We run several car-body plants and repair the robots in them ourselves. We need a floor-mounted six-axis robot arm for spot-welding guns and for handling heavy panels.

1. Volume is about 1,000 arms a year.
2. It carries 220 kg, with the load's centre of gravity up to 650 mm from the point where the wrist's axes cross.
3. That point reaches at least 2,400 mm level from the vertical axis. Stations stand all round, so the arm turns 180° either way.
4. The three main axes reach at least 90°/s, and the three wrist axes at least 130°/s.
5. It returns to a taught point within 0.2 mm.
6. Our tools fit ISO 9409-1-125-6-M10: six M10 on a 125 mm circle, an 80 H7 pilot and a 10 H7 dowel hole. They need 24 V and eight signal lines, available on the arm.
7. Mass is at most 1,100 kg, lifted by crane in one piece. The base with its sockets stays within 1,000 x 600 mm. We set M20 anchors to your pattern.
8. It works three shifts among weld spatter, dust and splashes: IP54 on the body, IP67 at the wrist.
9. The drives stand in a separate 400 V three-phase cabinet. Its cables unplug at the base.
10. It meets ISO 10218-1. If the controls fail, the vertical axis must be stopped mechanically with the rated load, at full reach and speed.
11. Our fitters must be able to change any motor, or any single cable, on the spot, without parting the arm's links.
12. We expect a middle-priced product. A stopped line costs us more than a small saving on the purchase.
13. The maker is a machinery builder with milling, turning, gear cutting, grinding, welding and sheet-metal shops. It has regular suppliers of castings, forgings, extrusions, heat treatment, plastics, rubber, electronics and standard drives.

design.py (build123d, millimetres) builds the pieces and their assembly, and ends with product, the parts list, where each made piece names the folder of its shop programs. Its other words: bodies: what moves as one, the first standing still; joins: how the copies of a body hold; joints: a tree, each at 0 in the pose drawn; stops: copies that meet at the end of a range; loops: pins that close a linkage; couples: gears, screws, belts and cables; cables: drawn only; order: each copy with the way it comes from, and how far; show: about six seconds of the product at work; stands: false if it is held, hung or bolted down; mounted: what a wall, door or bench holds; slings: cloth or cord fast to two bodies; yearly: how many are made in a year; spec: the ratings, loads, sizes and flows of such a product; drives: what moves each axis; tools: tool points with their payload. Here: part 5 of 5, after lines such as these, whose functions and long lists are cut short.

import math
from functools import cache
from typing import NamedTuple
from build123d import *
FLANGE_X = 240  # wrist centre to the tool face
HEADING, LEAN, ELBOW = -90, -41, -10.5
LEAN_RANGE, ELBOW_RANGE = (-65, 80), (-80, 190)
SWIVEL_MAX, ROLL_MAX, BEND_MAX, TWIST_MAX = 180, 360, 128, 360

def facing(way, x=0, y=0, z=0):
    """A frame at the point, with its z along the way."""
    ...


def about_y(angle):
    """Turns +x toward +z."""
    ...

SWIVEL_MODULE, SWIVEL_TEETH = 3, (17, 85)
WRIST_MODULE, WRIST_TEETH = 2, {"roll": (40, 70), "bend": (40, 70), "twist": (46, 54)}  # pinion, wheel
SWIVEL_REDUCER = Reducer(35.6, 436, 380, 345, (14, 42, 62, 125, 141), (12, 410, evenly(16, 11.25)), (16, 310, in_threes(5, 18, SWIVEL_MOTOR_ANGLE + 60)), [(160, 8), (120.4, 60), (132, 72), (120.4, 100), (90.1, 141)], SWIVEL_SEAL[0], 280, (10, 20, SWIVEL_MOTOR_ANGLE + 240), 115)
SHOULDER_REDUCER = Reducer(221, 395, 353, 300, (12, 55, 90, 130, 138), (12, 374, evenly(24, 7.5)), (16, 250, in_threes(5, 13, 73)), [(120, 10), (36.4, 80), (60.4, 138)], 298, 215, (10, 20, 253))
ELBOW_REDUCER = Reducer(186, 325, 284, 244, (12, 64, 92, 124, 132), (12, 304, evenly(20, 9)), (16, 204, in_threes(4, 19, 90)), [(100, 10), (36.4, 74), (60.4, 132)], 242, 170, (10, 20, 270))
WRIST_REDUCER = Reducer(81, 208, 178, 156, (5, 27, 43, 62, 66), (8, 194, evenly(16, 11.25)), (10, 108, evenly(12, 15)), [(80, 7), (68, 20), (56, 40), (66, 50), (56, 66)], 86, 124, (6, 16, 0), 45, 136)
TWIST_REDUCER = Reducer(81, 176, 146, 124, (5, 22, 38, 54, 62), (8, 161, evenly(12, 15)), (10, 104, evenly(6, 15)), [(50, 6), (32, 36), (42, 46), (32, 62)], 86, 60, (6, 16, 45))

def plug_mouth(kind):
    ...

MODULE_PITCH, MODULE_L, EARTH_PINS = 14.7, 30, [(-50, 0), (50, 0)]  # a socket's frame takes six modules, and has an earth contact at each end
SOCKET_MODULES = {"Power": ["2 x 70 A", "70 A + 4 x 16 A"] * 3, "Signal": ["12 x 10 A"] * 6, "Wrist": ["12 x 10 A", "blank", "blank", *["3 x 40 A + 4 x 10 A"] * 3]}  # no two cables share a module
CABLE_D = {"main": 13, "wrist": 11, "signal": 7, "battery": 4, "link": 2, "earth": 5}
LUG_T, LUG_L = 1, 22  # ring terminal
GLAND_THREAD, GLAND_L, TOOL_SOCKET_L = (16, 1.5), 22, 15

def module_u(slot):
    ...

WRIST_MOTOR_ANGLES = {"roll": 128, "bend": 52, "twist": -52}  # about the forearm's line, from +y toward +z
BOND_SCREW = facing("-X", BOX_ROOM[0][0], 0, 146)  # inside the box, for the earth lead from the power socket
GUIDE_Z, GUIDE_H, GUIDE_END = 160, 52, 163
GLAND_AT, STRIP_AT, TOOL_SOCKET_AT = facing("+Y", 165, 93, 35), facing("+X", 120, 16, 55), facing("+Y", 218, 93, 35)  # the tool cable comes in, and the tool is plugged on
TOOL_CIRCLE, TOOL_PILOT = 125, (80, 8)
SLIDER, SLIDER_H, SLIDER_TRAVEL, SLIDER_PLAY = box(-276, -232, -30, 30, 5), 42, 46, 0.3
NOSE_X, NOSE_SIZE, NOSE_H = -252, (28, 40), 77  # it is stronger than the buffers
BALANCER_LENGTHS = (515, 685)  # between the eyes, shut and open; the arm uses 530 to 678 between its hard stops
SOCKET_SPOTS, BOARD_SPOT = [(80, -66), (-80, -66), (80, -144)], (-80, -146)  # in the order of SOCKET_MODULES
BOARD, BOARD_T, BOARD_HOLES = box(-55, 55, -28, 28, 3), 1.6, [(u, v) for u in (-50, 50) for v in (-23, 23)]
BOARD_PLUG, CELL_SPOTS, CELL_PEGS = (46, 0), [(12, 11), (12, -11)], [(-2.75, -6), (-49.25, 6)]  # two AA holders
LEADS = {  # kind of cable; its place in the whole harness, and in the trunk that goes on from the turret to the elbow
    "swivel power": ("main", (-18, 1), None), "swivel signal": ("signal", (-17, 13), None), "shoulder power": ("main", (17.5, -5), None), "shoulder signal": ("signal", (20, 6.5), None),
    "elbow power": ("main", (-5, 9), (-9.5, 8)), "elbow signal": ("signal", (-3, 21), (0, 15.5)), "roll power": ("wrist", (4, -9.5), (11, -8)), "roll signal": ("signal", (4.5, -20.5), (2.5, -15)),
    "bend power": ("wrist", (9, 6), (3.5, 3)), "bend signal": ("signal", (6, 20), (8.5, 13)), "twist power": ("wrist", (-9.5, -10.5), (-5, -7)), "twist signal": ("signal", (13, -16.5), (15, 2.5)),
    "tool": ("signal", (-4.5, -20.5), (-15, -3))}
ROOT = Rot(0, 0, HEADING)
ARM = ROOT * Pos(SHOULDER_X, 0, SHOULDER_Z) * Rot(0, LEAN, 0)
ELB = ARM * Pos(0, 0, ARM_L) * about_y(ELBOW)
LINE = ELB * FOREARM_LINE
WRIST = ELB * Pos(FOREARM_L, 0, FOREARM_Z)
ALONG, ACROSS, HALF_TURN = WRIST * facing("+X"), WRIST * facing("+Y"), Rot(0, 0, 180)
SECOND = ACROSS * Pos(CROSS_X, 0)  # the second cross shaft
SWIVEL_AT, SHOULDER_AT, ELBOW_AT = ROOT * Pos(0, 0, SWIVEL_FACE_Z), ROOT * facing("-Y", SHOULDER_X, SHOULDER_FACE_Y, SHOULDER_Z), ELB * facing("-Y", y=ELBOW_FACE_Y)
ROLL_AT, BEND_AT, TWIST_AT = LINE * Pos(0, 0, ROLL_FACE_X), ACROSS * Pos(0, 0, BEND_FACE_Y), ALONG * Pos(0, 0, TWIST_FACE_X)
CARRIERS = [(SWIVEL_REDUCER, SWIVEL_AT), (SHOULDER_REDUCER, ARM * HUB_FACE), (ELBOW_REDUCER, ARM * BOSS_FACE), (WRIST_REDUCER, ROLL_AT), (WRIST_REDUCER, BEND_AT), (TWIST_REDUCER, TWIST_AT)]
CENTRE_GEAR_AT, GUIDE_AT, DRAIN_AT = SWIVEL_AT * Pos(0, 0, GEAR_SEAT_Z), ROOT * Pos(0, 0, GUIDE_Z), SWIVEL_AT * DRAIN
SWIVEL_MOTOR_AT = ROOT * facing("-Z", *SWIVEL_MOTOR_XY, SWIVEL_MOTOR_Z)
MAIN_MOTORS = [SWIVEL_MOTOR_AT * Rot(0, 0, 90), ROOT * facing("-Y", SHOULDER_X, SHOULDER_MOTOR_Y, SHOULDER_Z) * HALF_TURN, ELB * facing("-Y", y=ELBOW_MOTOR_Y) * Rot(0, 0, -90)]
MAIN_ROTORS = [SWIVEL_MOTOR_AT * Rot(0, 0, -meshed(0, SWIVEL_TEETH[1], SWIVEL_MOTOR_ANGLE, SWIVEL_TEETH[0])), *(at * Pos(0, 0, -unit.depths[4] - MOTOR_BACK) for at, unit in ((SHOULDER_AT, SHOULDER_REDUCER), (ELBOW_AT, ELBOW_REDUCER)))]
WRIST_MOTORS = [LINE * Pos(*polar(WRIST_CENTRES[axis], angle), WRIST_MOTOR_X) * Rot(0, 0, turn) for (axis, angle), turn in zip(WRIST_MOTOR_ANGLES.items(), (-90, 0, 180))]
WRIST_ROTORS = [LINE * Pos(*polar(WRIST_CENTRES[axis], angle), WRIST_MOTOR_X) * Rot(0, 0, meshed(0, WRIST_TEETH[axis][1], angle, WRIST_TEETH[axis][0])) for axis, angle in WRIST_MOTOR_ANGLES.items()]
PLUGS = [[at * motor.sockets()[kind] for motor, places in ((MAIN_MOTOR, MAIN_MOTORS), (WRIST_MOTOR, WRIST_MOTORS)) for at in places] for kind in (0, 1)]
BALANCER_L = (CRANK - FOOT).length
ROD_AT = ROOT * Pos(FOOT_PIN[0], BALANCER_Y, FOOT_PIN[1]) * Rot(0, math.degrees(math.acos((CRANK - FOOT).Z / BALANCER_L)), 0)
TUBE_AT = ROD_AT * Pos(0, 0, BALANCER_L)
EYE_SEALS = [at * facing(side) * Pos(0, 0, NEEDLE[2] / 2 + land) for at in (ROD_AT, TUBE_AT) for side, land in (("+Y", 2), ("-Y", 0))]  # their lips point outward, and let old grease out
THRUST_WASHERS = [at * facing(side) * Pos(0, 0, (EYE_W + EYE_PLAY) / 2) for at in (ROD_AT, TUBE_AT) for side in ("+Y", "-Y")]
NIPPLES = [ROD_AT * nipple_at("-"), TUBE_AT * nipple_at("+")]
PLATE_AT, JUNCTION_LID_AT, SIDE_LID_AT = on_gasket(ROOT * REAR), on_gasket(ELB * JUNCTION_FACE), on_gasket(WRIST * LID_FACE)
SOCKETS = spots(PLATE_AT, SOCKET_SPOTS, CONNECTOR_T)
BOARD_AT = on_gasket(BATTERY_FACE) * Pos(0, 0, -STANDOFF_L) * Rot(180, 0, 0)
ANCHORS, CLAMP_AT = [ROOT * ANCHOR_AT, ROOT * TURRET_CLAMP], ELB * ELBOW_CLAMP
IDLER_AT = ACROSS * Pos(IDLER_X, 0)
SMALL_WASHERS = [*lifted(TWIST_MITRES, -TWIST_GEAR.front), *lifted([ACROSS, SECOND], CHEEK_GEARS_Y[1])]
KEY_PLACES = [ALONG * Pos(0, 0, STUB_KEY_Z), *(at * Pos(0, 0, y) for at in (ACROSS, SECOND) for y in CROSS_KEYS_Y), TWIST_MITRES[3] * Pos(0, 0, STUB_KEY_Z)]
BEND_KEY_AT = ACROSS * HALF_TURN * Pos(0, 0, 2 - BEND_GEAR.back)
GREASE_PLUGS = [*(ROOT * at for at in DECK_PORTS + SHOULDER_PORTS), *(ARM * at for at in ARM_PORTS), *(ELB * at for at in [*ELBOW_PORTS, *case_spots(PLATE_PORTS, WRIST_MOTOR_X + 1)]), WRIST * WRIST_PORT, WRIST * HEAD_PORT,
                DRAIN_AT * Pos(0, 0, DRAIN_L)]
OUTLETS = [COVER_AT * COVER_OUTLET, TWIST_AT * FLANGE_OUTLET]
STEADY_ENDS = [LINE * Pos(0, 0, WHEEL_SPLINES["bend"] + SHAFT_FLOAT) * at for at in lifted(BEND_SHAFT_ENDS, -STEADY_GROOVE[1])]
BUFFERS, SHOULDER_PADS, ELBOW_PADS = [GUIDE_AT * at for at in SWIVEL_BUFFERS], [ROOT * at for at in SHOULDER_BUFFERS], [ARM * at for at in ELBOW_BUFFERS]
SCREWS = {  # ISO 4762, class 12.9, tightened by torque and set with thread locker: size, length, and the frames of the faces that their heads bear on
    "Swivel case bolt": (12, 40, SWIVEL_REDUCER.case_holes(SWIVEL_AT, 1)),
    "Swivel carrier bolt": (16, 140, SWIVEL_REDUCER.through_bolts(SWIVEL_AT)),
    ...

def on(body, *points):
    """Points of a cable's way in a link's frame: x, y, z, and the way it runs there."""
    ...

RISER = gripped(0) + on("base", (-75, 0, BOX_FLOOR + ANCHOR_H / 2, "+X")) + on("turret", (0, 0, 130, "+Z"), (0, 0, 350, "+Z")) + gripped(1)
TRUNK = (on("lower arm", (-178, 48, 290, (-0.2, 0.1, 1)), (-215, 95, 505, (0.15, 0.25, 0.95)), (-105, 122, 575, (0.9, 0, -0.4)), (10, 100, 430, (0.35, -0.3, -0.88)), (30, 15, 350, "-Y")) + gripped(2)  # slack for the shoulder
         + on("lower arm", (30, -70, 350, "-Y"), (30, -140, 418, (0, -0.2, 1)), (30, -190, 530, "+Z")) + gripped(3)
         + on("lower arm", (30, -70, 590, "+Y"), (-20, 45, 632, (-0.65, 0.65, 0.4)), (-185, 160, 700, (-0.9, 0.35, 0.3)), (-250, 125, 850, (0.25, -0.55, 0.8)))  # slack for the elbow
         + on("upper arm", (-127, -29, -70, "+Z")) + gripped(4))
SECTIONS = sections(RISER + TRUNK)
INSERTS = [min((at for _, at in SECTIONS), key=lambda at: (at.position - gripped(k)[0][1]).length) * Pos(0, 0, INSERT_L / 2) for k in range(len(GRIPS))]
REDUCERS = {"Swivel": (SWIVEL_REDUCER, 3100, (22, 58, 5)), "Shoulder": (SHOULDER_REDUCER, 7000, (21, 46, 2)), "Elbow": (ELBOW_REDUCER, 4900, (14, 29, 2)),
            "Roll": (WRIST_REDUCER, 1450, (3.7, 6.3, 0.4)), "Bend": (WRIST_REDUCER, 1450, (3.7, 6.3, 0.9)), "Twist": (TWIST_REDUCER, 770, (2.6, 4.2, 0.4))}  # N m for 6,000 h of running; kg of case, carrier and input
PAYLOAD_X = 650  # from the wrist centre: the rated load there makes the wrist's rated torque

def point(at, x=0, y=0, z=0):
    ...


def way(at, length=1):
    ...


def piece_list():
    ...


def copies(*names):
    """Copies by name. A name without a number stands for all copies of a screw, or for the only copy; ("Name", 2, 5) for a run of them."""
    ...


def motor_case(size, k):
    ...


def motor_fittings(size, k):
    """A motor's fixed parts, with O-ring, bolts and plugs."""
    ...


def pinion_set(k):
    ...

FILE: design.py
def gear_end(k):
    return [f"Twist shim-{k}", f"Washer M6-{k}", f"Gear screw-{k}"]


BODIES = {
    "base": [],
    "stop slider": copies("Stop slider"),
    "turret": copies("Turret", "Swivel reducer carrier", "Swivel face O-ring", "Swivel carrier bolt", "Carrier dowel-1", "Cable sleeve", ("Sleeve O-ring", 1, 2), *motor_fittings("Main", 1), *motor_fittings("Main", 2), ("Motor shaft seal", 1, 2),
                     "Shoulder reducer case", "Shoulder O-ring", "Shoulder case bolt", ("Shoulder pad", 1, 2), ("Pad screw", 1, 4), "Balancer pin-1", ("Thrust washer", 1, 2), "Pin keeper", "Keeper screw", "Pin screw-1", ("Grease plug", 1, 4),
                     "Harness anchor-2", "Harness insert-2", ("Harness screw", 3, 4)),
    "swivel input": copies("Swivel reducer input", "Centre gear", "Centre gear bolt"),
    "swivel rotor": copies("Main motor rotor-1", "Swivel pinion", "Swivel pinion screw"),
    "shoulder rotor": copies("Main motor rotor-2", "Shoulder reducer input", "Draw bolt-1"),
    "lower arm": copies("Lower arm", "Shoulder reducer carrier", "Shoulder carrier bolt", "Elbow reducer carrier", "Elbow carrier bolt", ("Carrier dowel", 2, 3), ("Elbow pad", 1, 2), ("Pad screw", 5, 8), "Balancer pin-2", ("Thrust washer", 3, 4),
                        "Pin cap", "Cap screw", "Pin screw-2", ("Grease plug", 5, 7), "Shoulder face O-ring", "Elbow face O-ring", "Hub cover", "Boss cover", "Arm cover screw", ("Cable entry", 1, 2), ("Trunk insert", 1, 2), "Entry screw"),
    "balancer rod": copies("Gas spring rod", "Bellows", "Bellows clip-1", "Needle bearing-1", ("Eye seal", 1, 2), "Grease nipple-1", ("Breather", 1, 2)),
    "balancer tube": copies("Gas spring tube", "Bellows clip-2", "Needle bearing-2", ("Eye seal", 3, 4), "Grease nipple-2"),
    "upper arm": copies("Elbow housing", "Elbow reducer case", "Elbow O-ring", "Elbow case bolt", *motor_fittings("Main", 3), "Motor shaft seal-3", "Junction gasket", "Junction lid", "Junction lid screw", "Cable gland", "Tool socket",
                        "Terminal strip", "Strip screw", "Motor plate", ("Plate dowel", 1, 2), "Motor plate screw", *(name for k in (1, 2, 3) for name in motor_fittings("Wrist", k)), "Bearing 6913 outer", "Bearing 6912 outer", "Bearing 6905 outer-1",
                        "Wave washer", "Forearm", "Forearm dowel", "Forearm O-ring", "Forearm bolt", "Roll reducer case", "Wrist O-ring-1", "Roll case bolt", ("Grease plug", 8, 11), "Cable clamp", "Trunk insert-3", "Clamp screw"),
    "elbow rotor": copies("Main motor rotor-3", "Elbow reducer input", "Draw bolt-2"),
    "roll rotor": copies(*pinion_set(1)), "bend rotor": copies(*pinion_set(2)), "twist rotor": copies(*pinion_set(3)),
    "roll shaft": copies("Roll wheel", "Roll shaft", "Roll reducer input", "Bearing 6913 inner", "Bearing 6912 inner", "Bearing 6909 outer", "Bearing 6808 outer"),
    "bend shaft": copies("Bend wheel", "Bend shaft", "Shank mitre", "Bearing 6909 inner", "Bearing 6808 inner", "Bearing 6905 outer-2", ("Bearing 6703 outer", 1, 2), ("Bearing 6910 inner", 1, 2), "Shaft circlip", ("Bearing 6002 outer", 1, 2),
                         "Bore circlip-1", "Stub seal", ("Steady sleeve", 1, 2), ("Steady snap ring", 1, 2)),
    "twist shaft": copies("Twist wheel", "Twist shaft", "Twist stub", "Stub spacer", ("Bearing 6905 inner", 1, 2), ("Bearing 6703 inner", 1, 2), ("Bearing 6002 inner", 1, 2), "Twist mitre-1", "Key-1", *gear_end(1)),
    "wrist": copies("Wrist body", "Roll reducer carrier", "Roll carrier bolt", "Shank seal", ("Bearing 6910 outer", 1, 2), "Bearing spacer", "Roller bearing inner", ("Bearing 6002 outer", 3, 4), "Bore circlip-2", "Bend reducer carrier", "Bend carrier bolt",
                    ("Wrist dowel", 1, 2), ("Wrist face O-ring", 1, 2), "Grease plug-12", "Trunnion snap ring"),
    "bend input": copies("Bend reducer input", "Bend mitre", "Bend shim", "Bend key", "Washer M8-2", "Bend mitre screw"),
    "first cross shaft": copies("Cross shaft-1", ("Key", 2, 3), ("Bearing 6002 inner", 3, 4), "Twist mitre-2", "Cheek gear-1", *gear_end(2), *gear_end(5)),
    "head": copies("Bend housing", "Bend reducer case", "Wrist O-ring-2", "Bend case bolt", "Wrist cover", "Cover screw", "Side case", "Side case dowel", "Side case screw", "Trunnion seal", "Roller bearing outer", ("Bearing 6002 outer", 5, 6), "Bore circlip-3",
                   "Idler stud", "Idler shim", ("Bearing 6002 inner", 7, 8), "Idler screw", "Side gasket", "Side lid", "Side lid screw", "Twist reducer case", "Twist O-ring", "Twist case bolt", "Cover O-ring", "Side case O-ring", "Grease plug-13", "Outlet plug-1"),
    "idler": copies("Idler gear", ("Bearing 6002 outer", 7, 8)),
    "second cross shaft": copies("Cross shaft-2", ("Key", 4, 5), ("Bearing 6002 inner", 5, 6), "Twist mitre-3", "Cheek gear-2", *gear_end(3), *gear_end(6)),
    "twist input": copies("Twist reducer input", "Twist mitre-4", "Key-6", *gear_end(4)),
    "flange": copies("Tool flange", "Twist reducer carrier", "Twist face O-ring", "Wrist dowel-3", "Flange bolt", "Outlet plug-2")}
PRESSED = {  # into or onto each piece
    "Turret": [("Motor shaft seal", 1, 2)], "Elbow housing": ["Motor shaft seal-3", ("Plate dowel", 1, 2), "Forearm dowel"], "Bend housing": ["Side case dowel"], "Side case": ["Trunnion seal", "Roller bearing outer"], "Wrist body": ["Roller bearing inner"],
    "Gas spring rod": ["Bellows", "Needle bearing-1", ("Eye seal", 1, 2)], "Gas spring tube": ["Needle bearing-2", ("Eye seal", 3, 4)],
    "Stop guide": [("Stop dowel", 1, 2)], "Swivel reducer case": ["Swivel seal"], "Swivel reducer carrier": ["Carrier dowel-1"], "Shoulder reducer carrier": ["Carrier dowel-2"], "Elbow reducer carrier": ["Carrier dowel-3"],
    "Roll reducer carrier": ["Wrist dowel-1", "Shank seal"], "Bend reducer carrier": ["Wrist dowel-2"], "Twist reducer carrier": ["Wrist dowel-3"],
    "Roll wheel": ["Bearing 6913 inner", "Bearing 6912 inner"], "Bend wheel": ["Bearing 6909 inner", "Bearing 6808 inner"], "Twist wheel": [("Bearing 6905 inner", 1, 2)],
    "Bend shaft": [("Bearing 6703 outer", 1, 2)], "Shank mitre": [("Bearing 6910 inner", 1, 2), "Stub seal"], "Idler gear": [("Bearing 6002 outer", 7, 8)]}
CLAMPED = {"Bellows": ["Bellows clip-1"], "Gas spring tube": ["Bellows clip-2"],  # this one over the bellows' cuff
           "Harness insert-1": ["Harness anchor-1"], "Harness insert-2": ["Harness anchor-2"], "Trunk insert-1": ["Cable entry-1"], "Trunk insert-2": ["Cable entry-2"], "Trunk insert-3": ["Cable clamp"]}


def hinge(name, on, moves, at, limits=None):
    return {"name": name, "type": "hinge", "on": on, "moves": moves, "at": point(at), "axis": way(at), **({"range": list(limits)} if limits else {})}


def spinner(body, on, at):
    return hinge(body, on, body, at)


def couple(follows, drive, ratio, a, b, **more):
    return {"follows": follows, "drive": drive, "ratio": ratio, "between": copies(a, b), **more}


def drive(joint, size, k, rated, peak, speed, **more):
    return {"joint": joint, "by": [f"{size} motor stator-{k}", f"{size} motor rotor-{k}"], "rated": rated, "peak": peak, "speed": speed, "brake": True, **more}


SIDEWAYS = facing("+Y")
JOINTS = [
    hinge("swivel", "base", "turret", SWIVEL_AT, (-SWIVEL_MAX, SWIVEL_MAX)),
    hinge("shoulder", "turret", "lower arm", ARM * SIDEWAYS, [end - LEAN for end in LEAN_RANGE]),
    hinge("elbow", "lower arm", "upper arm", ELBOW_AT, [end - ELBOW for end in ELBOW_RANGE]),
    hinge("roll", "upper arm", "wrist", ROLL_AT, (-ROLL_MAX, ROLL_MAX)),
    hinge("bend", "wrist", "head", ACROSS, (-BEND_MAX, BEND_MAX)),  # 3 degrees before the head meets the wrist body
    hinge("twist", "head", "flange", TWIST_AT, (-TWIST_MAX, TWIST_MAX)),
    {"name": "stop slide", "type": "slide", "on": "base", "moves": "stop slider", "at": point(ROOT, NOSE_X, 0, GUIDE_Z), "axis": way(ROOT * SIDEWAYS), "range": [-SLIDER_TRAVEL, SLIDER_TRAVEL]},
    hinge("balancer foot", "turret", "balancer rod", ROD_AT * SIDEWAYS, (-8, 28)),
    {"name": "balancer stroke", "type": "slide", "on": "balancer rod", "moves": "balancer tube", "at": point(TUBE_AT), "axis": way(ROD_AT), "range": [length - BALANCER_L for length in BALANCER_LENGTHS]},
    spinner("swivel input", "turret", SWIVEL_AT), spinner("swivel rotor", "turret", SWIVEL_MOTOR_AT * Rot(180, 0, 0)), spinner("shoulder rotor", "turret", ARM * SIDEWAYS), spinner("elbow rotor", "upper arm", ELBOW_AT),
    *(spinner(f"{axis} rotor", "upper arm", at) for axis, at in zip(WRIST_MOTOR_ANGLES, WRIST_ROTORS)),
    spinner("roll shaft", "upper arm", ROLL_AT), spinner("bend shaft", "wrist", ROLL_AT), spinner("twist shaft", "wrist", ROLL_AT),
    spinner("bend input", "head", ACROSS), spinner("first cross shaft", "head", ACROSS), spinner("idler", "head", IDLER_AT), spinner("second cross shaft", "head", SECOND), spinner("twist input", "head", TWIST_AT)]

COUPLES = [  # each ratio holds with the other axes at rest; the controller adds the roll to the bend and twist motors, and the bend to the twist motor; a couple has one driver
    couple("swivel input", "swivel", SWIVEL_REDUCER.ratio, "Swivel reducer input", "Swivel reducer carrier", unit=True),
    couple("swivel rotor", "swivel input", -SWIVEL_TEETH[1] / SWIVEL_TEETH[0], "Swivel pinion", "Centre gear"),
    couple("shoulder rotor", "shoulder", SHOULDER_REDUCER.ratio, "Shoulder reducer input", "Shoulder reducer carrier", unit=True),
    couple("elbow rotor", "elbow", -ELBOW_REDUCER.ratio, "Elbow reducer input", "Elbow reducer carrier", unit=True),
    couple("roll shaft", "roll", WRIST_REDUCER.ratio, "Roll reducer input", "Roll reducer carrier", unit=True),
    couple("bend input", "bend", -WRIST_REDUCER.ratio, "Bend reducer input", "Bend reducer carrier", unit=True),
    couple("bend shaft", "bend input", 1 / WRIST_REDUCER.ratio - 1, "Shank mitre", "Bend mitre"),
    couple("twist input", "twist", TWIST_REDUCER.ratio, "Twist reducer input", "Twist reducer carrier", unit=True),
    couple("second cross shaft", "twist input", -1, "Twist mitre-3", "Twist mitre-4"),
    couple("idler", "second cross shaft", -1, "Idler gear", "Cheek gear-2"),
    couple("first cross shaft", "idler", -1, "Cheek gear-1", "Idler gear"),
    couple("twist shaft", "first cross shaft", 1, "Twist mitre-1", "Twist mitre-2"),
    *(couple(f"{axis} rotor", f"{axis} shaft", -teeth[1] / teeth[0], f"{axis.title()} pinion", f"{axis.title()} wheel") for axis, teeth in WRIST_TEETH.items())]


def put(at, travel, *names, sign=1, **more):
    """A step of assembly: the copies come down the frame's z."""
    return {"put": [name for each in names for name in ([each] if each[0] == "@" else copies(each))], "from": way(at, sign), "travel": travel, **more}


def fasten(name, first=1, last=None):
    size, length, places = SCREWS[name]
    return put(places[first - 1], length + 2 * size, (name, first, last or len(places)))


def group(name, first, *steps):
    return {"group": name, "steps": [{"put": copies(*first)}, *steps]}


def bearing(number, k):
    return f"Bearing {number} outer-{k}", f"Bearing {number} inner-{k}"


def reducer(axis):
    return [f"{axis} reducer {part}" for part in ("case", "carrier", "input")]


def stretched(name):
    return {"put": copies(name), "in_place": "opened"}


def reducer_group(axis, rings=None, k=1, *more):
    """A reducer with its two O-rings and its dowel, and what else goes onto it on the bench."""
    count = list(REDUCERS).index(axis)
    at, dowel = CARRIERS[count][1], f"{'Carrier' if count < 3 else 'Wrist'} dowel-{count % 3 + 1}"
    return group(f"{axis.lower()} reducer", reducer(axis), stretched(f"{rings or axis} O-ring-{k}"), put(at, 90, f"{rings or axis} face O-ring-{k}"), put(at, 15, dowel), *more)


def key_steps(k, key):
    """The shims behind a gear of the twist train, and then its key."""
    return [put(SMALL_WASHERS[k - 1], 25, f"Twist shim-{k}"), put(KEY_PLACES[key - 1] * facing("+X"), 8, f"Key-{key}")]


def gear_steps(k, name, travel):
    return [put(SMALL_WASHERS[k - 1], travel, name), put(SMALL_WASHERS[k - 1], 10, f"Washer M6-{k}"), fasten("Gear screw", k, k)]


def clamp_group(name, clamp, insert, k):
    return group(name, [clamp], put(INSERTS[k], 35, insert))


def motor_steps(size, k, *on_shaft):
    at, plug = (MAIN_MOTORS if size == "Main" else WRIST_MOTORS)[k - 1], k + 3 * (size == "Wrist")
    name = f"{size.lower()} motor {k}"
    return [*([put(at, 40, f"Motor shaft seal-{k}", sign=-1)] if size == "Main" else []),
            group(name, [*motor_case(size, k), f"{size} motor rotor-{k}"], put(at, 90, f"{size} motor O-ring-{k}"), *on_shaft), put(at, 160, "@" + name, sign=-1), fasten(f"{size} motor bolt", 4 * k - 3, 4 * k),
            put(PLUGS[0][plug - 1], 15, f"Power plug-{plug}"), put(PLUGS[1][plug - 1], 15, f"Encoder plug-{plug}")]


def pad_steps(name, places, first):
    return [step for k, at in enumerate(places) for step in (put(at, 10, f"{name}-{k + 1}"), fasten("Pad screw", first + 2 * k, first + 2 * k + 1))]


def cross_shaft_steps(k, at):
    name = f"cross shaft {k}"
    return [group(name, [f"Cross shaft-{k}"], put(at, 30, *bearing("6002", 2 * k + 1), sign=-1), put(at, 32, *bearing("6002", 2 * k + 2)), *key_steps(k + 1, 2 * k), *key_steps(k + 4, 2 * k + 1)),
            put(at, 90, "@" + name), stretched(f"Bore circlip-{k + 1}"), *gear_steps(k + 1, f"Twist mitre-{k + 1}", 90)]


WRIST_STEPS = [
    put(ACROSS, 40, "Roller bearing inner"), stretched("Trunnion snap ring"), *cross_shaft_steps(1, ACROSS),
    group("stub", ["Twist stub"], put(ALONG, 75, *bearing("6002", 2)), put(ALONG, 65, "Stub spacer"), put(ALONG, 30, *bearing("6002", 1)), *key_steps(1, 1)),
    group("cartridge", ["Shank mitre"], put(ALONG, 180, "@stub"), stretched("Bore circlip-1"), put(ALONG, 50, "Stub seal", sign=-1), *gear_steps(1, "Twist mitre-1", 25),
          put(ALONG, 145, *bearing("6910", 1), sign=-1), put(ALONG, 135, "Bearing spacer", sign=-1), put(ALONG, 30, *bearing("6910", 2), sign=-1), stretched("Shaft circlip")),
    put(ALONG, 220, "@cartridge", sign=-1), reducer_group("Roll", "Wrist", 1, put(ALONG, 30, "Shank seal")), put(ALONG, 30, "@roll reducer", sign=-1), fasten("Roll carrier bolt"), put(ACROSS, 15, "Grease plug-12")]
HEAD_STEPS = [
    put(ACROSS, 150, "Bend housing", sign=-1),
    reducer_group("Bend", "Wrist", 2, put(ACROSS, 30, "Bend shim"), put(BEND_KEY_AT * facing("+X"), 8, "Bend key"), put(ACROSS, 30, "Bend mitre"), put(ACROSS, 10, "Washer M8-2"), fasten("Bend mitre screw")),
    put(ACROSS, 80, "@bend reducer", sign=-1), fasten("Bend carrier bolt"), put(ACROSS, 20, "Side case dowel"),
    group("side case", ["Side case"], put(ACROSS, 45, "Roller bearing outer", sign=-1), put(ACROSS, 30, "Trunnion seal", "Side case O-ring", sign=-1), *cross_shaft_steps(2, SECOND)),
    put(ACROSS, 100, "@side case"), fasten("Side case screw"), fasten("Bend case bolt"),  # tightened last, once the roller bearing has found its line
    group("cover", ["Wrist cover"], stretched("Cover O-ring")), put(ACROSS, 40, "@cover", sign=-1), fasten("Cover screw"),
    group("idler", ["Idler gear"], *(put(ACROSS, 25, *bearing("6002", k), sign=-1) for k in (8, 7)), put(ACROSS, 35, "Idler stud"), put(ACROSS, 15, "Idler shim", sign=-1)), put(ACROSS, 40, "@idler"), fasten("Idler screw"),
    *gear_steps(5, "Cheek gear-1", 35), *gear_steps(6, "Cheek gear-2", 35), put(ACROSS, 10, "Side gasket"), put(ACROSS, 10, "Side lid"), fasten("Side lid screw"),
    reducer_group("Twist", "Twist", 1, *key_steps(4, 6), *gear_steps(4, "Twist mitre-4", 25)),
    put(ALONG, 80, "@twist reducer"), fasten("Twist case bolt"), put(ALONG, 15, "Tool flange"), fasten("Flange bolt"), put(ACROSS, 15, "Grease plug-13"),
    *(put(at, 15, f"Outlet plug-{k + 1}") for k, at in enumerate(OUTLETS))]
WHEEL_STEPS = [  # each wheel gets its bearings on the bench, and the next one slides over them
    put(LINE, 15, *bearing("6905", 1), sign=-1), put(LINE, 15, *bearing("6905", 2)),
    group("bend wheel", ["Bend wheel"], put(LINE, 55, *bearing("6909", 1)), put(LINE, 12, *bearing("6808", 1))), put(LINE, 15, "@bend wheel"),
    group("roll wheel", ["Roll wheel"], put(LINE, 62, *bearing("6913", 1)), put(LINE, 20, *bearing("6912", 1))), put(LINE, 55, "@roll wheel")]
UPPER_ARM_STEPS = [
    reducer_group("Elbow"), put(ELBOW_AT, 120, "@elbow reducer"), fasten("Elbow case bolt"), *motor_steps("Main", 3), fasten("Draw bolt", 2, 2),
    put(LINE, 15, "Forearm O-ring", "Forearm dowel"), put(LINE, 20, "Forearm"), fasten("Forearm bolt"), group("wheels", ["Twist wheel"], *WHEEL_STEPS), put(LINE, 150, "@wheels", sign=-1),
    put(LINE, 25, ("Plate dowel", 1, 2), sign=-1), group("motor plate", ["Motor plate"], put(LINE, 15, "Wave washer")),
    put(LINE, 20, "@motor plate", sign=-1), fasten("Motor plate screw"),  # it goes on with a bead of anaerobic flange sealant, which is no piece
    put(GREASE_PLUGS[7], 15, ("Grease plug", 8, 9)), put(GREASE_PLUGS[9], 15, ("Grease plug", 10, 11)), clamp_group("clamp", "Cable clamp", "Trunk insert-3", 4), put(CLAMP_AT, 10, "@clamp"), fasten("Clamp screw"),
    put(LINE, 920, "Roll shaft"), group("bend shaft", ["Bend shaft"], put(LINE, 200, *bearing("6703", 1), sign=-1), put(LINE, 200, *bearing("6703", 2)),
                                        *(step for k, at in enumerate(STEADY_ENDS) for step in (put(at, 200, f"Steady sleeve-{k + 1}"), stretched(f"Steady snap ring-{k + 1}")))),
    put(LINE, 920, "@bend shaft"), put(LINE, 980, "Twist shaft"),
    group("wrist", ["Wrist body"], *WRIST_STEPS), put(LINE, 130, "@wrist"), fasten("Roll case bolt"), *HEAD_STEPS,  # the motors follow: until then the wheels turn freely, and each spline finds its teeth
    *(step for k in (1, 2, 3) for step in motor_steps("Wrist", k, put(LINE, 60, pinion_set(k)[1]), put(LINE, 45, f"Washer M10-{k}"), fasten("Pinion screw", k, k))),
    put(ELB * GLAND_AT, 20, "Cable gland", "Tool socket"), put(LINE, 160, "Terminal strip"), fasten("Strip screw"), put(LINE, 10, "Junction gasket"), put(LINE, 10, "Junction lid"), fasten("Junction lid screw")]
ORDER = [  # the tested harness is drawn in with its modules first, laid into the slit inserts and clipped into the sockets; cables have no step here
    {"put": copies("Base")}, clamp_group("base anchor", "Harness anchor-1", "Harness insert-1", 0), {"put": ["@base anchor"], "path": [way(ROOT, 30), way(PLATE_AT, 200)]},
    put(ROOT, 220, ("Harness screw", 1, 2)), put(ROOT, 15, ("Hole plug", 1, 2)),
    group("stop guide", ["Stop guide"], put(ROOT, 30, ("Stop dowel", 1, 2), sign=-1),
          *(step for k, at in enumerate(BUFFERS) for step in ({"put": [f"Buffer-{k + 1}"], "path": [way(at, 20), way(ROOT, -60)]}, put(at, 5, f"Washer M8-{k + 3}", sign=-1), fasten("Buffer screw", k + 1, k + 1)))),
    put(ROOT, 60, "Stop slider"), put(ROOT, 90, "@stop guide"), fasten("Stop screw"),
    # The turret lies upside down while its reducer is bolted on. The case bolts hang in the flange, and are tightened through the bolt ways once it stands on the base.
    group("sleeve", ["Cable sleeve"], stretched("Sleeve O-ring-1"), stretched("Sleeve O-ring-2")),
    reducer_group("Swivel", "Swivel", 1, put(ROOT, 30, "Swivel seal", sign=-1), put(ROOT, 20, "Centre gear"), fasten("Centre gear bolt"), put(ROOT, 200, "@sleeve"), fasten("Swivel case bolt")),
    group("turret", ["Turret"], put(ROOT, 140, "@swivel reducer", sign=-1), fasten("Swivel carrier bolt")), put(ROOT, 200, "@turret"), put(DRAIN_AT, 60, "Drain nipple"), put(DRAIN_AT, 15, "Grease plug-14"),
    put(ROOT, 15, ("Grease plug", 1, 2)), put(GREASE_PLUGS[2], 15, ("Grease plug", 3, 4)), clamp_group("turret anchor", "Harness anchor-2", "Harness insert-2", 1), put(ANCHORS[1], 10, "@turret anchor"), fasten("Harness screw", 3, 4),
    *motor_steps("Main", 1, put(MAIN_ROTORS[0], 85, "Swivel pinion"), fasten("Swivel pinion screw")),
    reducer_group("Shoulder"), put(SHOULDER_AT, 130, "@shoulder reducer"), fasten("Shoulder case bolt"), *motor_steps("Main", 2), fasten("Draw bolt", 1, 1), *pad_steps("Shoulder pad", SHOULDER_PADS, 1),
    put(SHOULDER_AT, 150, "Lower arm"), fasten("Shoulder carrier bolt"), *pad_steps("Elbow pad", ELBOW_PADS, 5),
    {"put": copies("Hub cover"), "path": [way(SHOULDER_AT, 30), way(ARM * about_y(13) * facing("-X"), 95), way(SHOULDER_AT, 200)]}, fasten("Arm cover screw", 1, 3),
    group("upper arm", ["Elbow housing"], *UPPER_ARM_STEPS), put(ELBOW_AT, 100, "@upper arm", sign=-1), fasten("Elbow carrier bolt"), put(ELBOW_AT, 75, "Boss cover"), fasten("Arm cover screw", 4, 6), put(ELBOW_AT, 15, ("Grease plug", 5, 7)),
    group("balancer", ["Gas spring rod", "Gas spring tube"], put(ELBOW_AT, 55, ("Needle bearing", 1, 2)), *(put(at, 15, f"Eye seal-{k + 1}") for k, at in enumerate(EYE_SEALS)), put(ROD_AT, 380, "Bellows", sign=-1),
          stretched("Bellows clip-1"), stretched("Bellows clip-2"), put(ROD_AT, 10, ("Breather", 1, 2), sign=-1), *(put(at, 10, f"Grease nipple-{k + 1}") for k, at in enumerate(NIPPLES)), *(put(at, 5, f"Thrust washer-{k + 1}") for k, at in enumerate(THRUST_WASHERS))),
    # the gas spring goes in empty, with grease holding its washers, and is filled once both pins are fast
    {"put": ["@balancer"], "turn": {"at": point(ROD_AT), "axis": way(ROD_AT * SIDEWAYS), "angle": 14}, "path": [way(ROD_AT * Rot(0, 14, 0), 125), way(SHOULDER_AT, 200)]},
    put(SHOULDER_AT, 130, ("Balancer pin", 1, 2)), put(SHOULDER_AT, 10, "Pin keeper", "Pin cap"), fasten("Keeper screw"), fasten("Cap screw"), fasten("Pin screw"),
    *(step for k in (1, 2) for step in (clamp_group(f"entry {k}", f"Cable entry-{k}", f"Trunk insert-{k}", k + 1), put(SHOULDER_AT, 25, f"@entry {k}", sign=-1))), fasten("Entry screw"), put(PLATE_AT, 200, "Earth lug"), fasten("Bond screw"),
    group("connector plate", ["Connector plate"], put(PLATE_AT, 30, "Power socket", "Signal socket", "Wrist socket"), fasten("Socket screw")),
    put(PLATE_AT, 10, "Connector gasket"), put(PLATE_AT, 50, "@connector plate"), fasten("Connector plate screw"), put(PLATE_AT, 5, "Washer M8-1"), fasten("Earth screw"),
    group("battery", ["Battery lid"], put(BOARD_AT, 10, ("Standoff", 1, 4)), put(BOARD_AT, 10, "Battery board"), fasten("Board screw")),
    put(PLATE_AT, 10, "Battery gasket"), put(PLATE_AT, 50, "@battery"), fasten("Battery lid screw")]


# ---------------------------------------------------------------- cables
def bundled(name):
    """The way of one cable in the harness."""
    _, in_riser, in_trunk = LEADS[name]
    places = [in_riser] * len(RISER) + [in_trunk] * len(TRUNK)
    return [(body, (at * Pos(*place)).position, at.z_axis.direction) for (body, at), place in zip(SECTIONS, places) if place]


def cable(kind, points):
    return {"d": CABLE_D[kind], "finish": "black rubber", "through": [[body, list(at), list(heading)] for body, at, heading in points]}


def in_base(at):
    return (ROOT.inverse() * at).position


def from_socket(use, u, v=0, heading="+X"):
    y, z = SOCKET_SPOTS[list(SOCKET_MODULES).index(use)]
    return on("base", (SOCKET_BACK, y + u, v - z, heading))


def motor_cable(name, slot, branch):
    axis, use = name.split()
    kind, k = ("power", "signal").index(use), list(REDUCERS).index(axis.title())
    mouth = PLUGS[kind][k] * plug_mouth(kind)
    socket = {"main": "Power", "wrist": "Wrist", "signal": "Signal"}[LEADS[name][0]]
    return cable(LEADS[name][0], from_socket(socket, module_u(slot)) + bundled(name) + branch + [("turret" if k < 2 else "upper arm", mouth.position, -mouth.z_axis.direction)])


SOCKET_BACK, BOARD_TOP = (in_base(at * Pos(0, 0, z)).X for at, z in ((SOCKETS[0], -22), (BOARD_AT, BOARD_T + 7)))
BRANCHES = {  # each cable's module in its socket (a main motor's has two), and its way from the last clamp to its plug
    "swivel power": (0.5, on("turret", (16, -54, 556, (-0.2, 0, -1)))),
    "swivel signal": (0, on("turret", (-10, 10, 680, (-1, 0, 0.6)))),
    "shoulder power": (4.5, on("turret", (106, 125, 610, (1, 1.1, -0.1)))),
    "shoulder signal": (5, on("turret", (75, 170, 670, (0.2, 1, 0.1)), (225, 364.7, 620, "+X"))),
    "elbow power": (2.5, on("upper arm", (-132, 24, 60, "+Y"), (-127, 68, 16, "-Z"), (-116, 42, -80, (0.3, -0.4, -0.85)), (-50, 8, -124, "+X"), (0, 58, -122.3, "+Y"))),
    "elbow signal": (1, on("upper arm", (-112, 30, 56, "+Y"), (-108, 150, -10, (0.1, 0.5, -0.85)), (-45, 220.7, -92, "+X"))),
    "roll power": (4, on("upper arm", (-166, -60, 188, "+Z"))),
    "roll signal": (2, on("upper arm", (-180, -50, 170, "+Z"), (-150, -50, 250, (0.5, -0.2, 1)))),
    "bend power": (5, on("upper arm", (-128, -20, 95, (-0.4, 0.4, 1)), (-165, 60, 200, (0, 0.6, 0.8)), (-165, 150, 292, (0, 0.4, 0.9)))),
    "bend signal": (3, on("upper arm", (-112, 0, 88, (0, 0.8, 0.8)), (-138, 112, 175, (-0.1, 0.6, 0.8)), (-139, 150, 300, "+Z"))),
    "twist power": (3, on("upper arm", (-160, -30, 118, "+Z"))),
    "twist signal": (4, on("upper arm", (-126, -5, 150, (-0.25, 0.2, 1))))}
TOOL_CABLE = (from_socket("Wrist", module_u(0)) + bundled("tool")
              + on("upper arm", (-146, 30, 66, (0, 1, 0.3)), (-130, 130, 92, (0.5, 0.8, 0.1)), (-40, 170, 104, "+X"), (100, 180, 90, (1, 0, -0.4)), (165, 135, 35, "-Y"), (165, 78, 35, "-Y"), (140, 36, 48, (-1, -0.4, 0))))
TOOL_LEAD = on("upper arm", (140, 4, 61, "+X")) + [("upper arm", (ELB * TOOL_SOCKET_AT * Pos(0, 0, -TOOL_SOCKET_L)).position, (ELB * TOOL_SOCKET_AT).z_axis.direction)]
BATTERY_LEAD = on("base", (BOARD_TOP, BOARD_SPOT[0] + BOARD_PLUG[0], -BOARD_SPOT[1], "+X"), (-415, -75, 165, "-Y"), (-440, -140, 125, (-0.5, -0.1, -0.85))) + from_socket("Signal", module_u(0), 10, "-X")  # long enough for the lid to come out
BATTERY_LINKS = [from_socket("Signal", module_u(slot), -12) + from_socket("Signal", module_u(slot + 1), -7, "-X") for slot in range(len(SOCKET_MODULES["Signal"]) - 1)]  # twisted pairs, from each module to the next
EARTH_LINK = from_socket("Wrist", EARTH_PINS[1][0]) + on("base", (-480, 142, 108, "-Z")) + from_socket("Power", EARTH_PINS[1][0], 6, "-X")
EARTH_LEAD = from_socket("Power", EARTH_PINS[1][0], -2) + on("base", (-430, 115, 110, (0.7, -0.4, 0.6))) + [("base", (ROOT * BOND_SCREW * Pos(LUG_L, 0, 3.6)).position, -(ROOT * BOND_SCREW).x_axis.direction)]
CABLES = [*(motor_cable(name, *branch) for name, branch in BRANCHES.items()), cable("signal", TOOL_CABLE), cable("signal", TOOL_LEAD), cable("battery", BATTERY_LEAD), *(cable("link", link) for link in BATTERY_LINKS),
          *(cable("earth", lead) | {"finish": "green plastic"} for lead in (EARTH_LEAD, EARTH_LINK))]

product = {
    "name": "Six-axis heavy payload robot arm",
    "yearly": 1000,
    "pieces": piece_list(),
    "bodies": BODIES,
    "joins": [[name, *copies(holder), how] for pairs, how in ((PRESSED, "press"), (CLAMPED, "clamp")) for holder, names in pairs.items() for name in copies(*names)],
    "slings": [["Bellows-1", "balancer rod", "balancer tube"]],
    "joints": JOINTS,
    "couples": COUPLES,
    "loops": [{"between": ["balancer tube", "lower arm"], "at": point(TUBE_AT), "axis": way(TUBE_AT * SIDEWAYS)}],
    # The ranges of the six axes are the controller's, which brakes the arm before their ends. The dog and the lugs meet their buffers a degree beyond.
    "stops": [{"joint": "stop slide", "at": side * SLIDER_TRAVEL, "between": ["Stop slider-1", f"Buffer-{k + 1}"]} for k, side in enumerate((-1, 1))],
    # The twist motor turns with the roll as well as with the bend
    "drives": [drive("swivel", "Main", 1, 3100, 7800, 120), drive("shoulder", "Main", 2, 7000, 17500, 105), drive("elbow", "Main", 3, 4900, 12200, 110),
               drive("roll", "Wrist", 1, 1420, 3000, 145), drive("bend", "Wrist", 2, 1420, 3000, 145, **{"with": "roll"}), drive("twist", "Wrist", 3, 770, 1500, 220, **{"with": "bend"})],
    "tools": [{"on": "Tool flange-1", "at": point(WRIST, FLANGE_X), "payload_kg": 220}],
    # Rails, all but the 3.6 V from the controller's cabinet, which is left out; the cables end at the base's three sockets, each in modules of its own that unclip from the frame.
    #   560 V DC link, from 3 x 400 V, 15 kVA: six servo drives.
    #     Drives 1 to 3, 25 A rated, 65 A peak: swivel, shoulder and elbow motors, each by its own power cable (4 x 4 mm2 and a brake pair). At 1.5 N m/A and 3,870 rpm they ask 351 V of the 396 that the link gives.
    #       Power socket: 9 phases on its 9 contacts of 70 A, and 6 brake wires on its 12 of 16 A.
    #     Drives 4 to 6, 10 A rated, 30 A peak: roll, bend and twist motors, likewise (4 x 1.5 mm2). Each drive limits its motor's current, behind the cabinet's fuses.
    #       Wrist socket: 9 phases on its 9 contacts of 40 A, and 6 brake wires on its 12 of 10 A.
    #     Earth: each power cable's earth core bonds its motor and link to its socket's frame, and 6 mm2 leads bond both frames to the base; the screw outside takes the cell's earth.
    #   24 V, 10 A supply: six brakes (1.4 A on the main motors, 0.8 A on the wrist's), each from its drive's brake output, by the pair in its power cable.
    #   5 V, 0.3 A from each drive's feedback input: its absolute encoder and the winding's thermistor, by that motor's signal cable. Signal socket: 8 cores on each of its six 12-pole modules.
    #   3.6 V, 0.3 mA from the battery board: the encoders' turn counts, by the battery lead to the signal socket's first module, by five links to the others, and on in the six signal cables.
    #   24 V, 2 A and eight inputs and outputs: the tool, from the wrist socket's 12-pole module by the tool cable to the terminal strip in the junction box, and on to the tool socket in its side; two pins carry each pole.
    #   Stop buttons on pendant and cabinet: two channels of the safety board cut the drives' torque and the main contactor, and drop all brakes.
    "cables": CABLES,
    "order": ORDER,
    "show": [{"move": {"swivel": 45, "shoulder": 70, "elbow": 5, "bend": 65}, "seconds": 1.5}, {"move": {"shoulder": 85, "elbow": 12, "bend": 57, "twist": 90}, "seconds": 0.8},
             {"move": {"swivel": -60, "shoulder": 35, "elbow": 10, "roll": 90, "bend": -65, "twist": -90}, "seconds": 1.8}, {"move": {"shoulder": 60, "elbow": 0, "roll": 0, "bend": 70, "twist": 0}, "seconds": 1},
             {"move": {"swivel": 0, "shoulder": 0, "bend": 0}, "seconds": 1.4}],
    "stands": False,
    "mounted": ["Base-1"],
    "spec": {"grams": 956000, "volts": 400, "mates": [["Tool flange-1", f"PCD {TOOL_CIRCLE}"]], "loads": [{"on": "Tool flange-1", "newtons": 2160, "way": [0, 0, -1], "at": point(WRIST, PAYLOAD_X)}]},
}
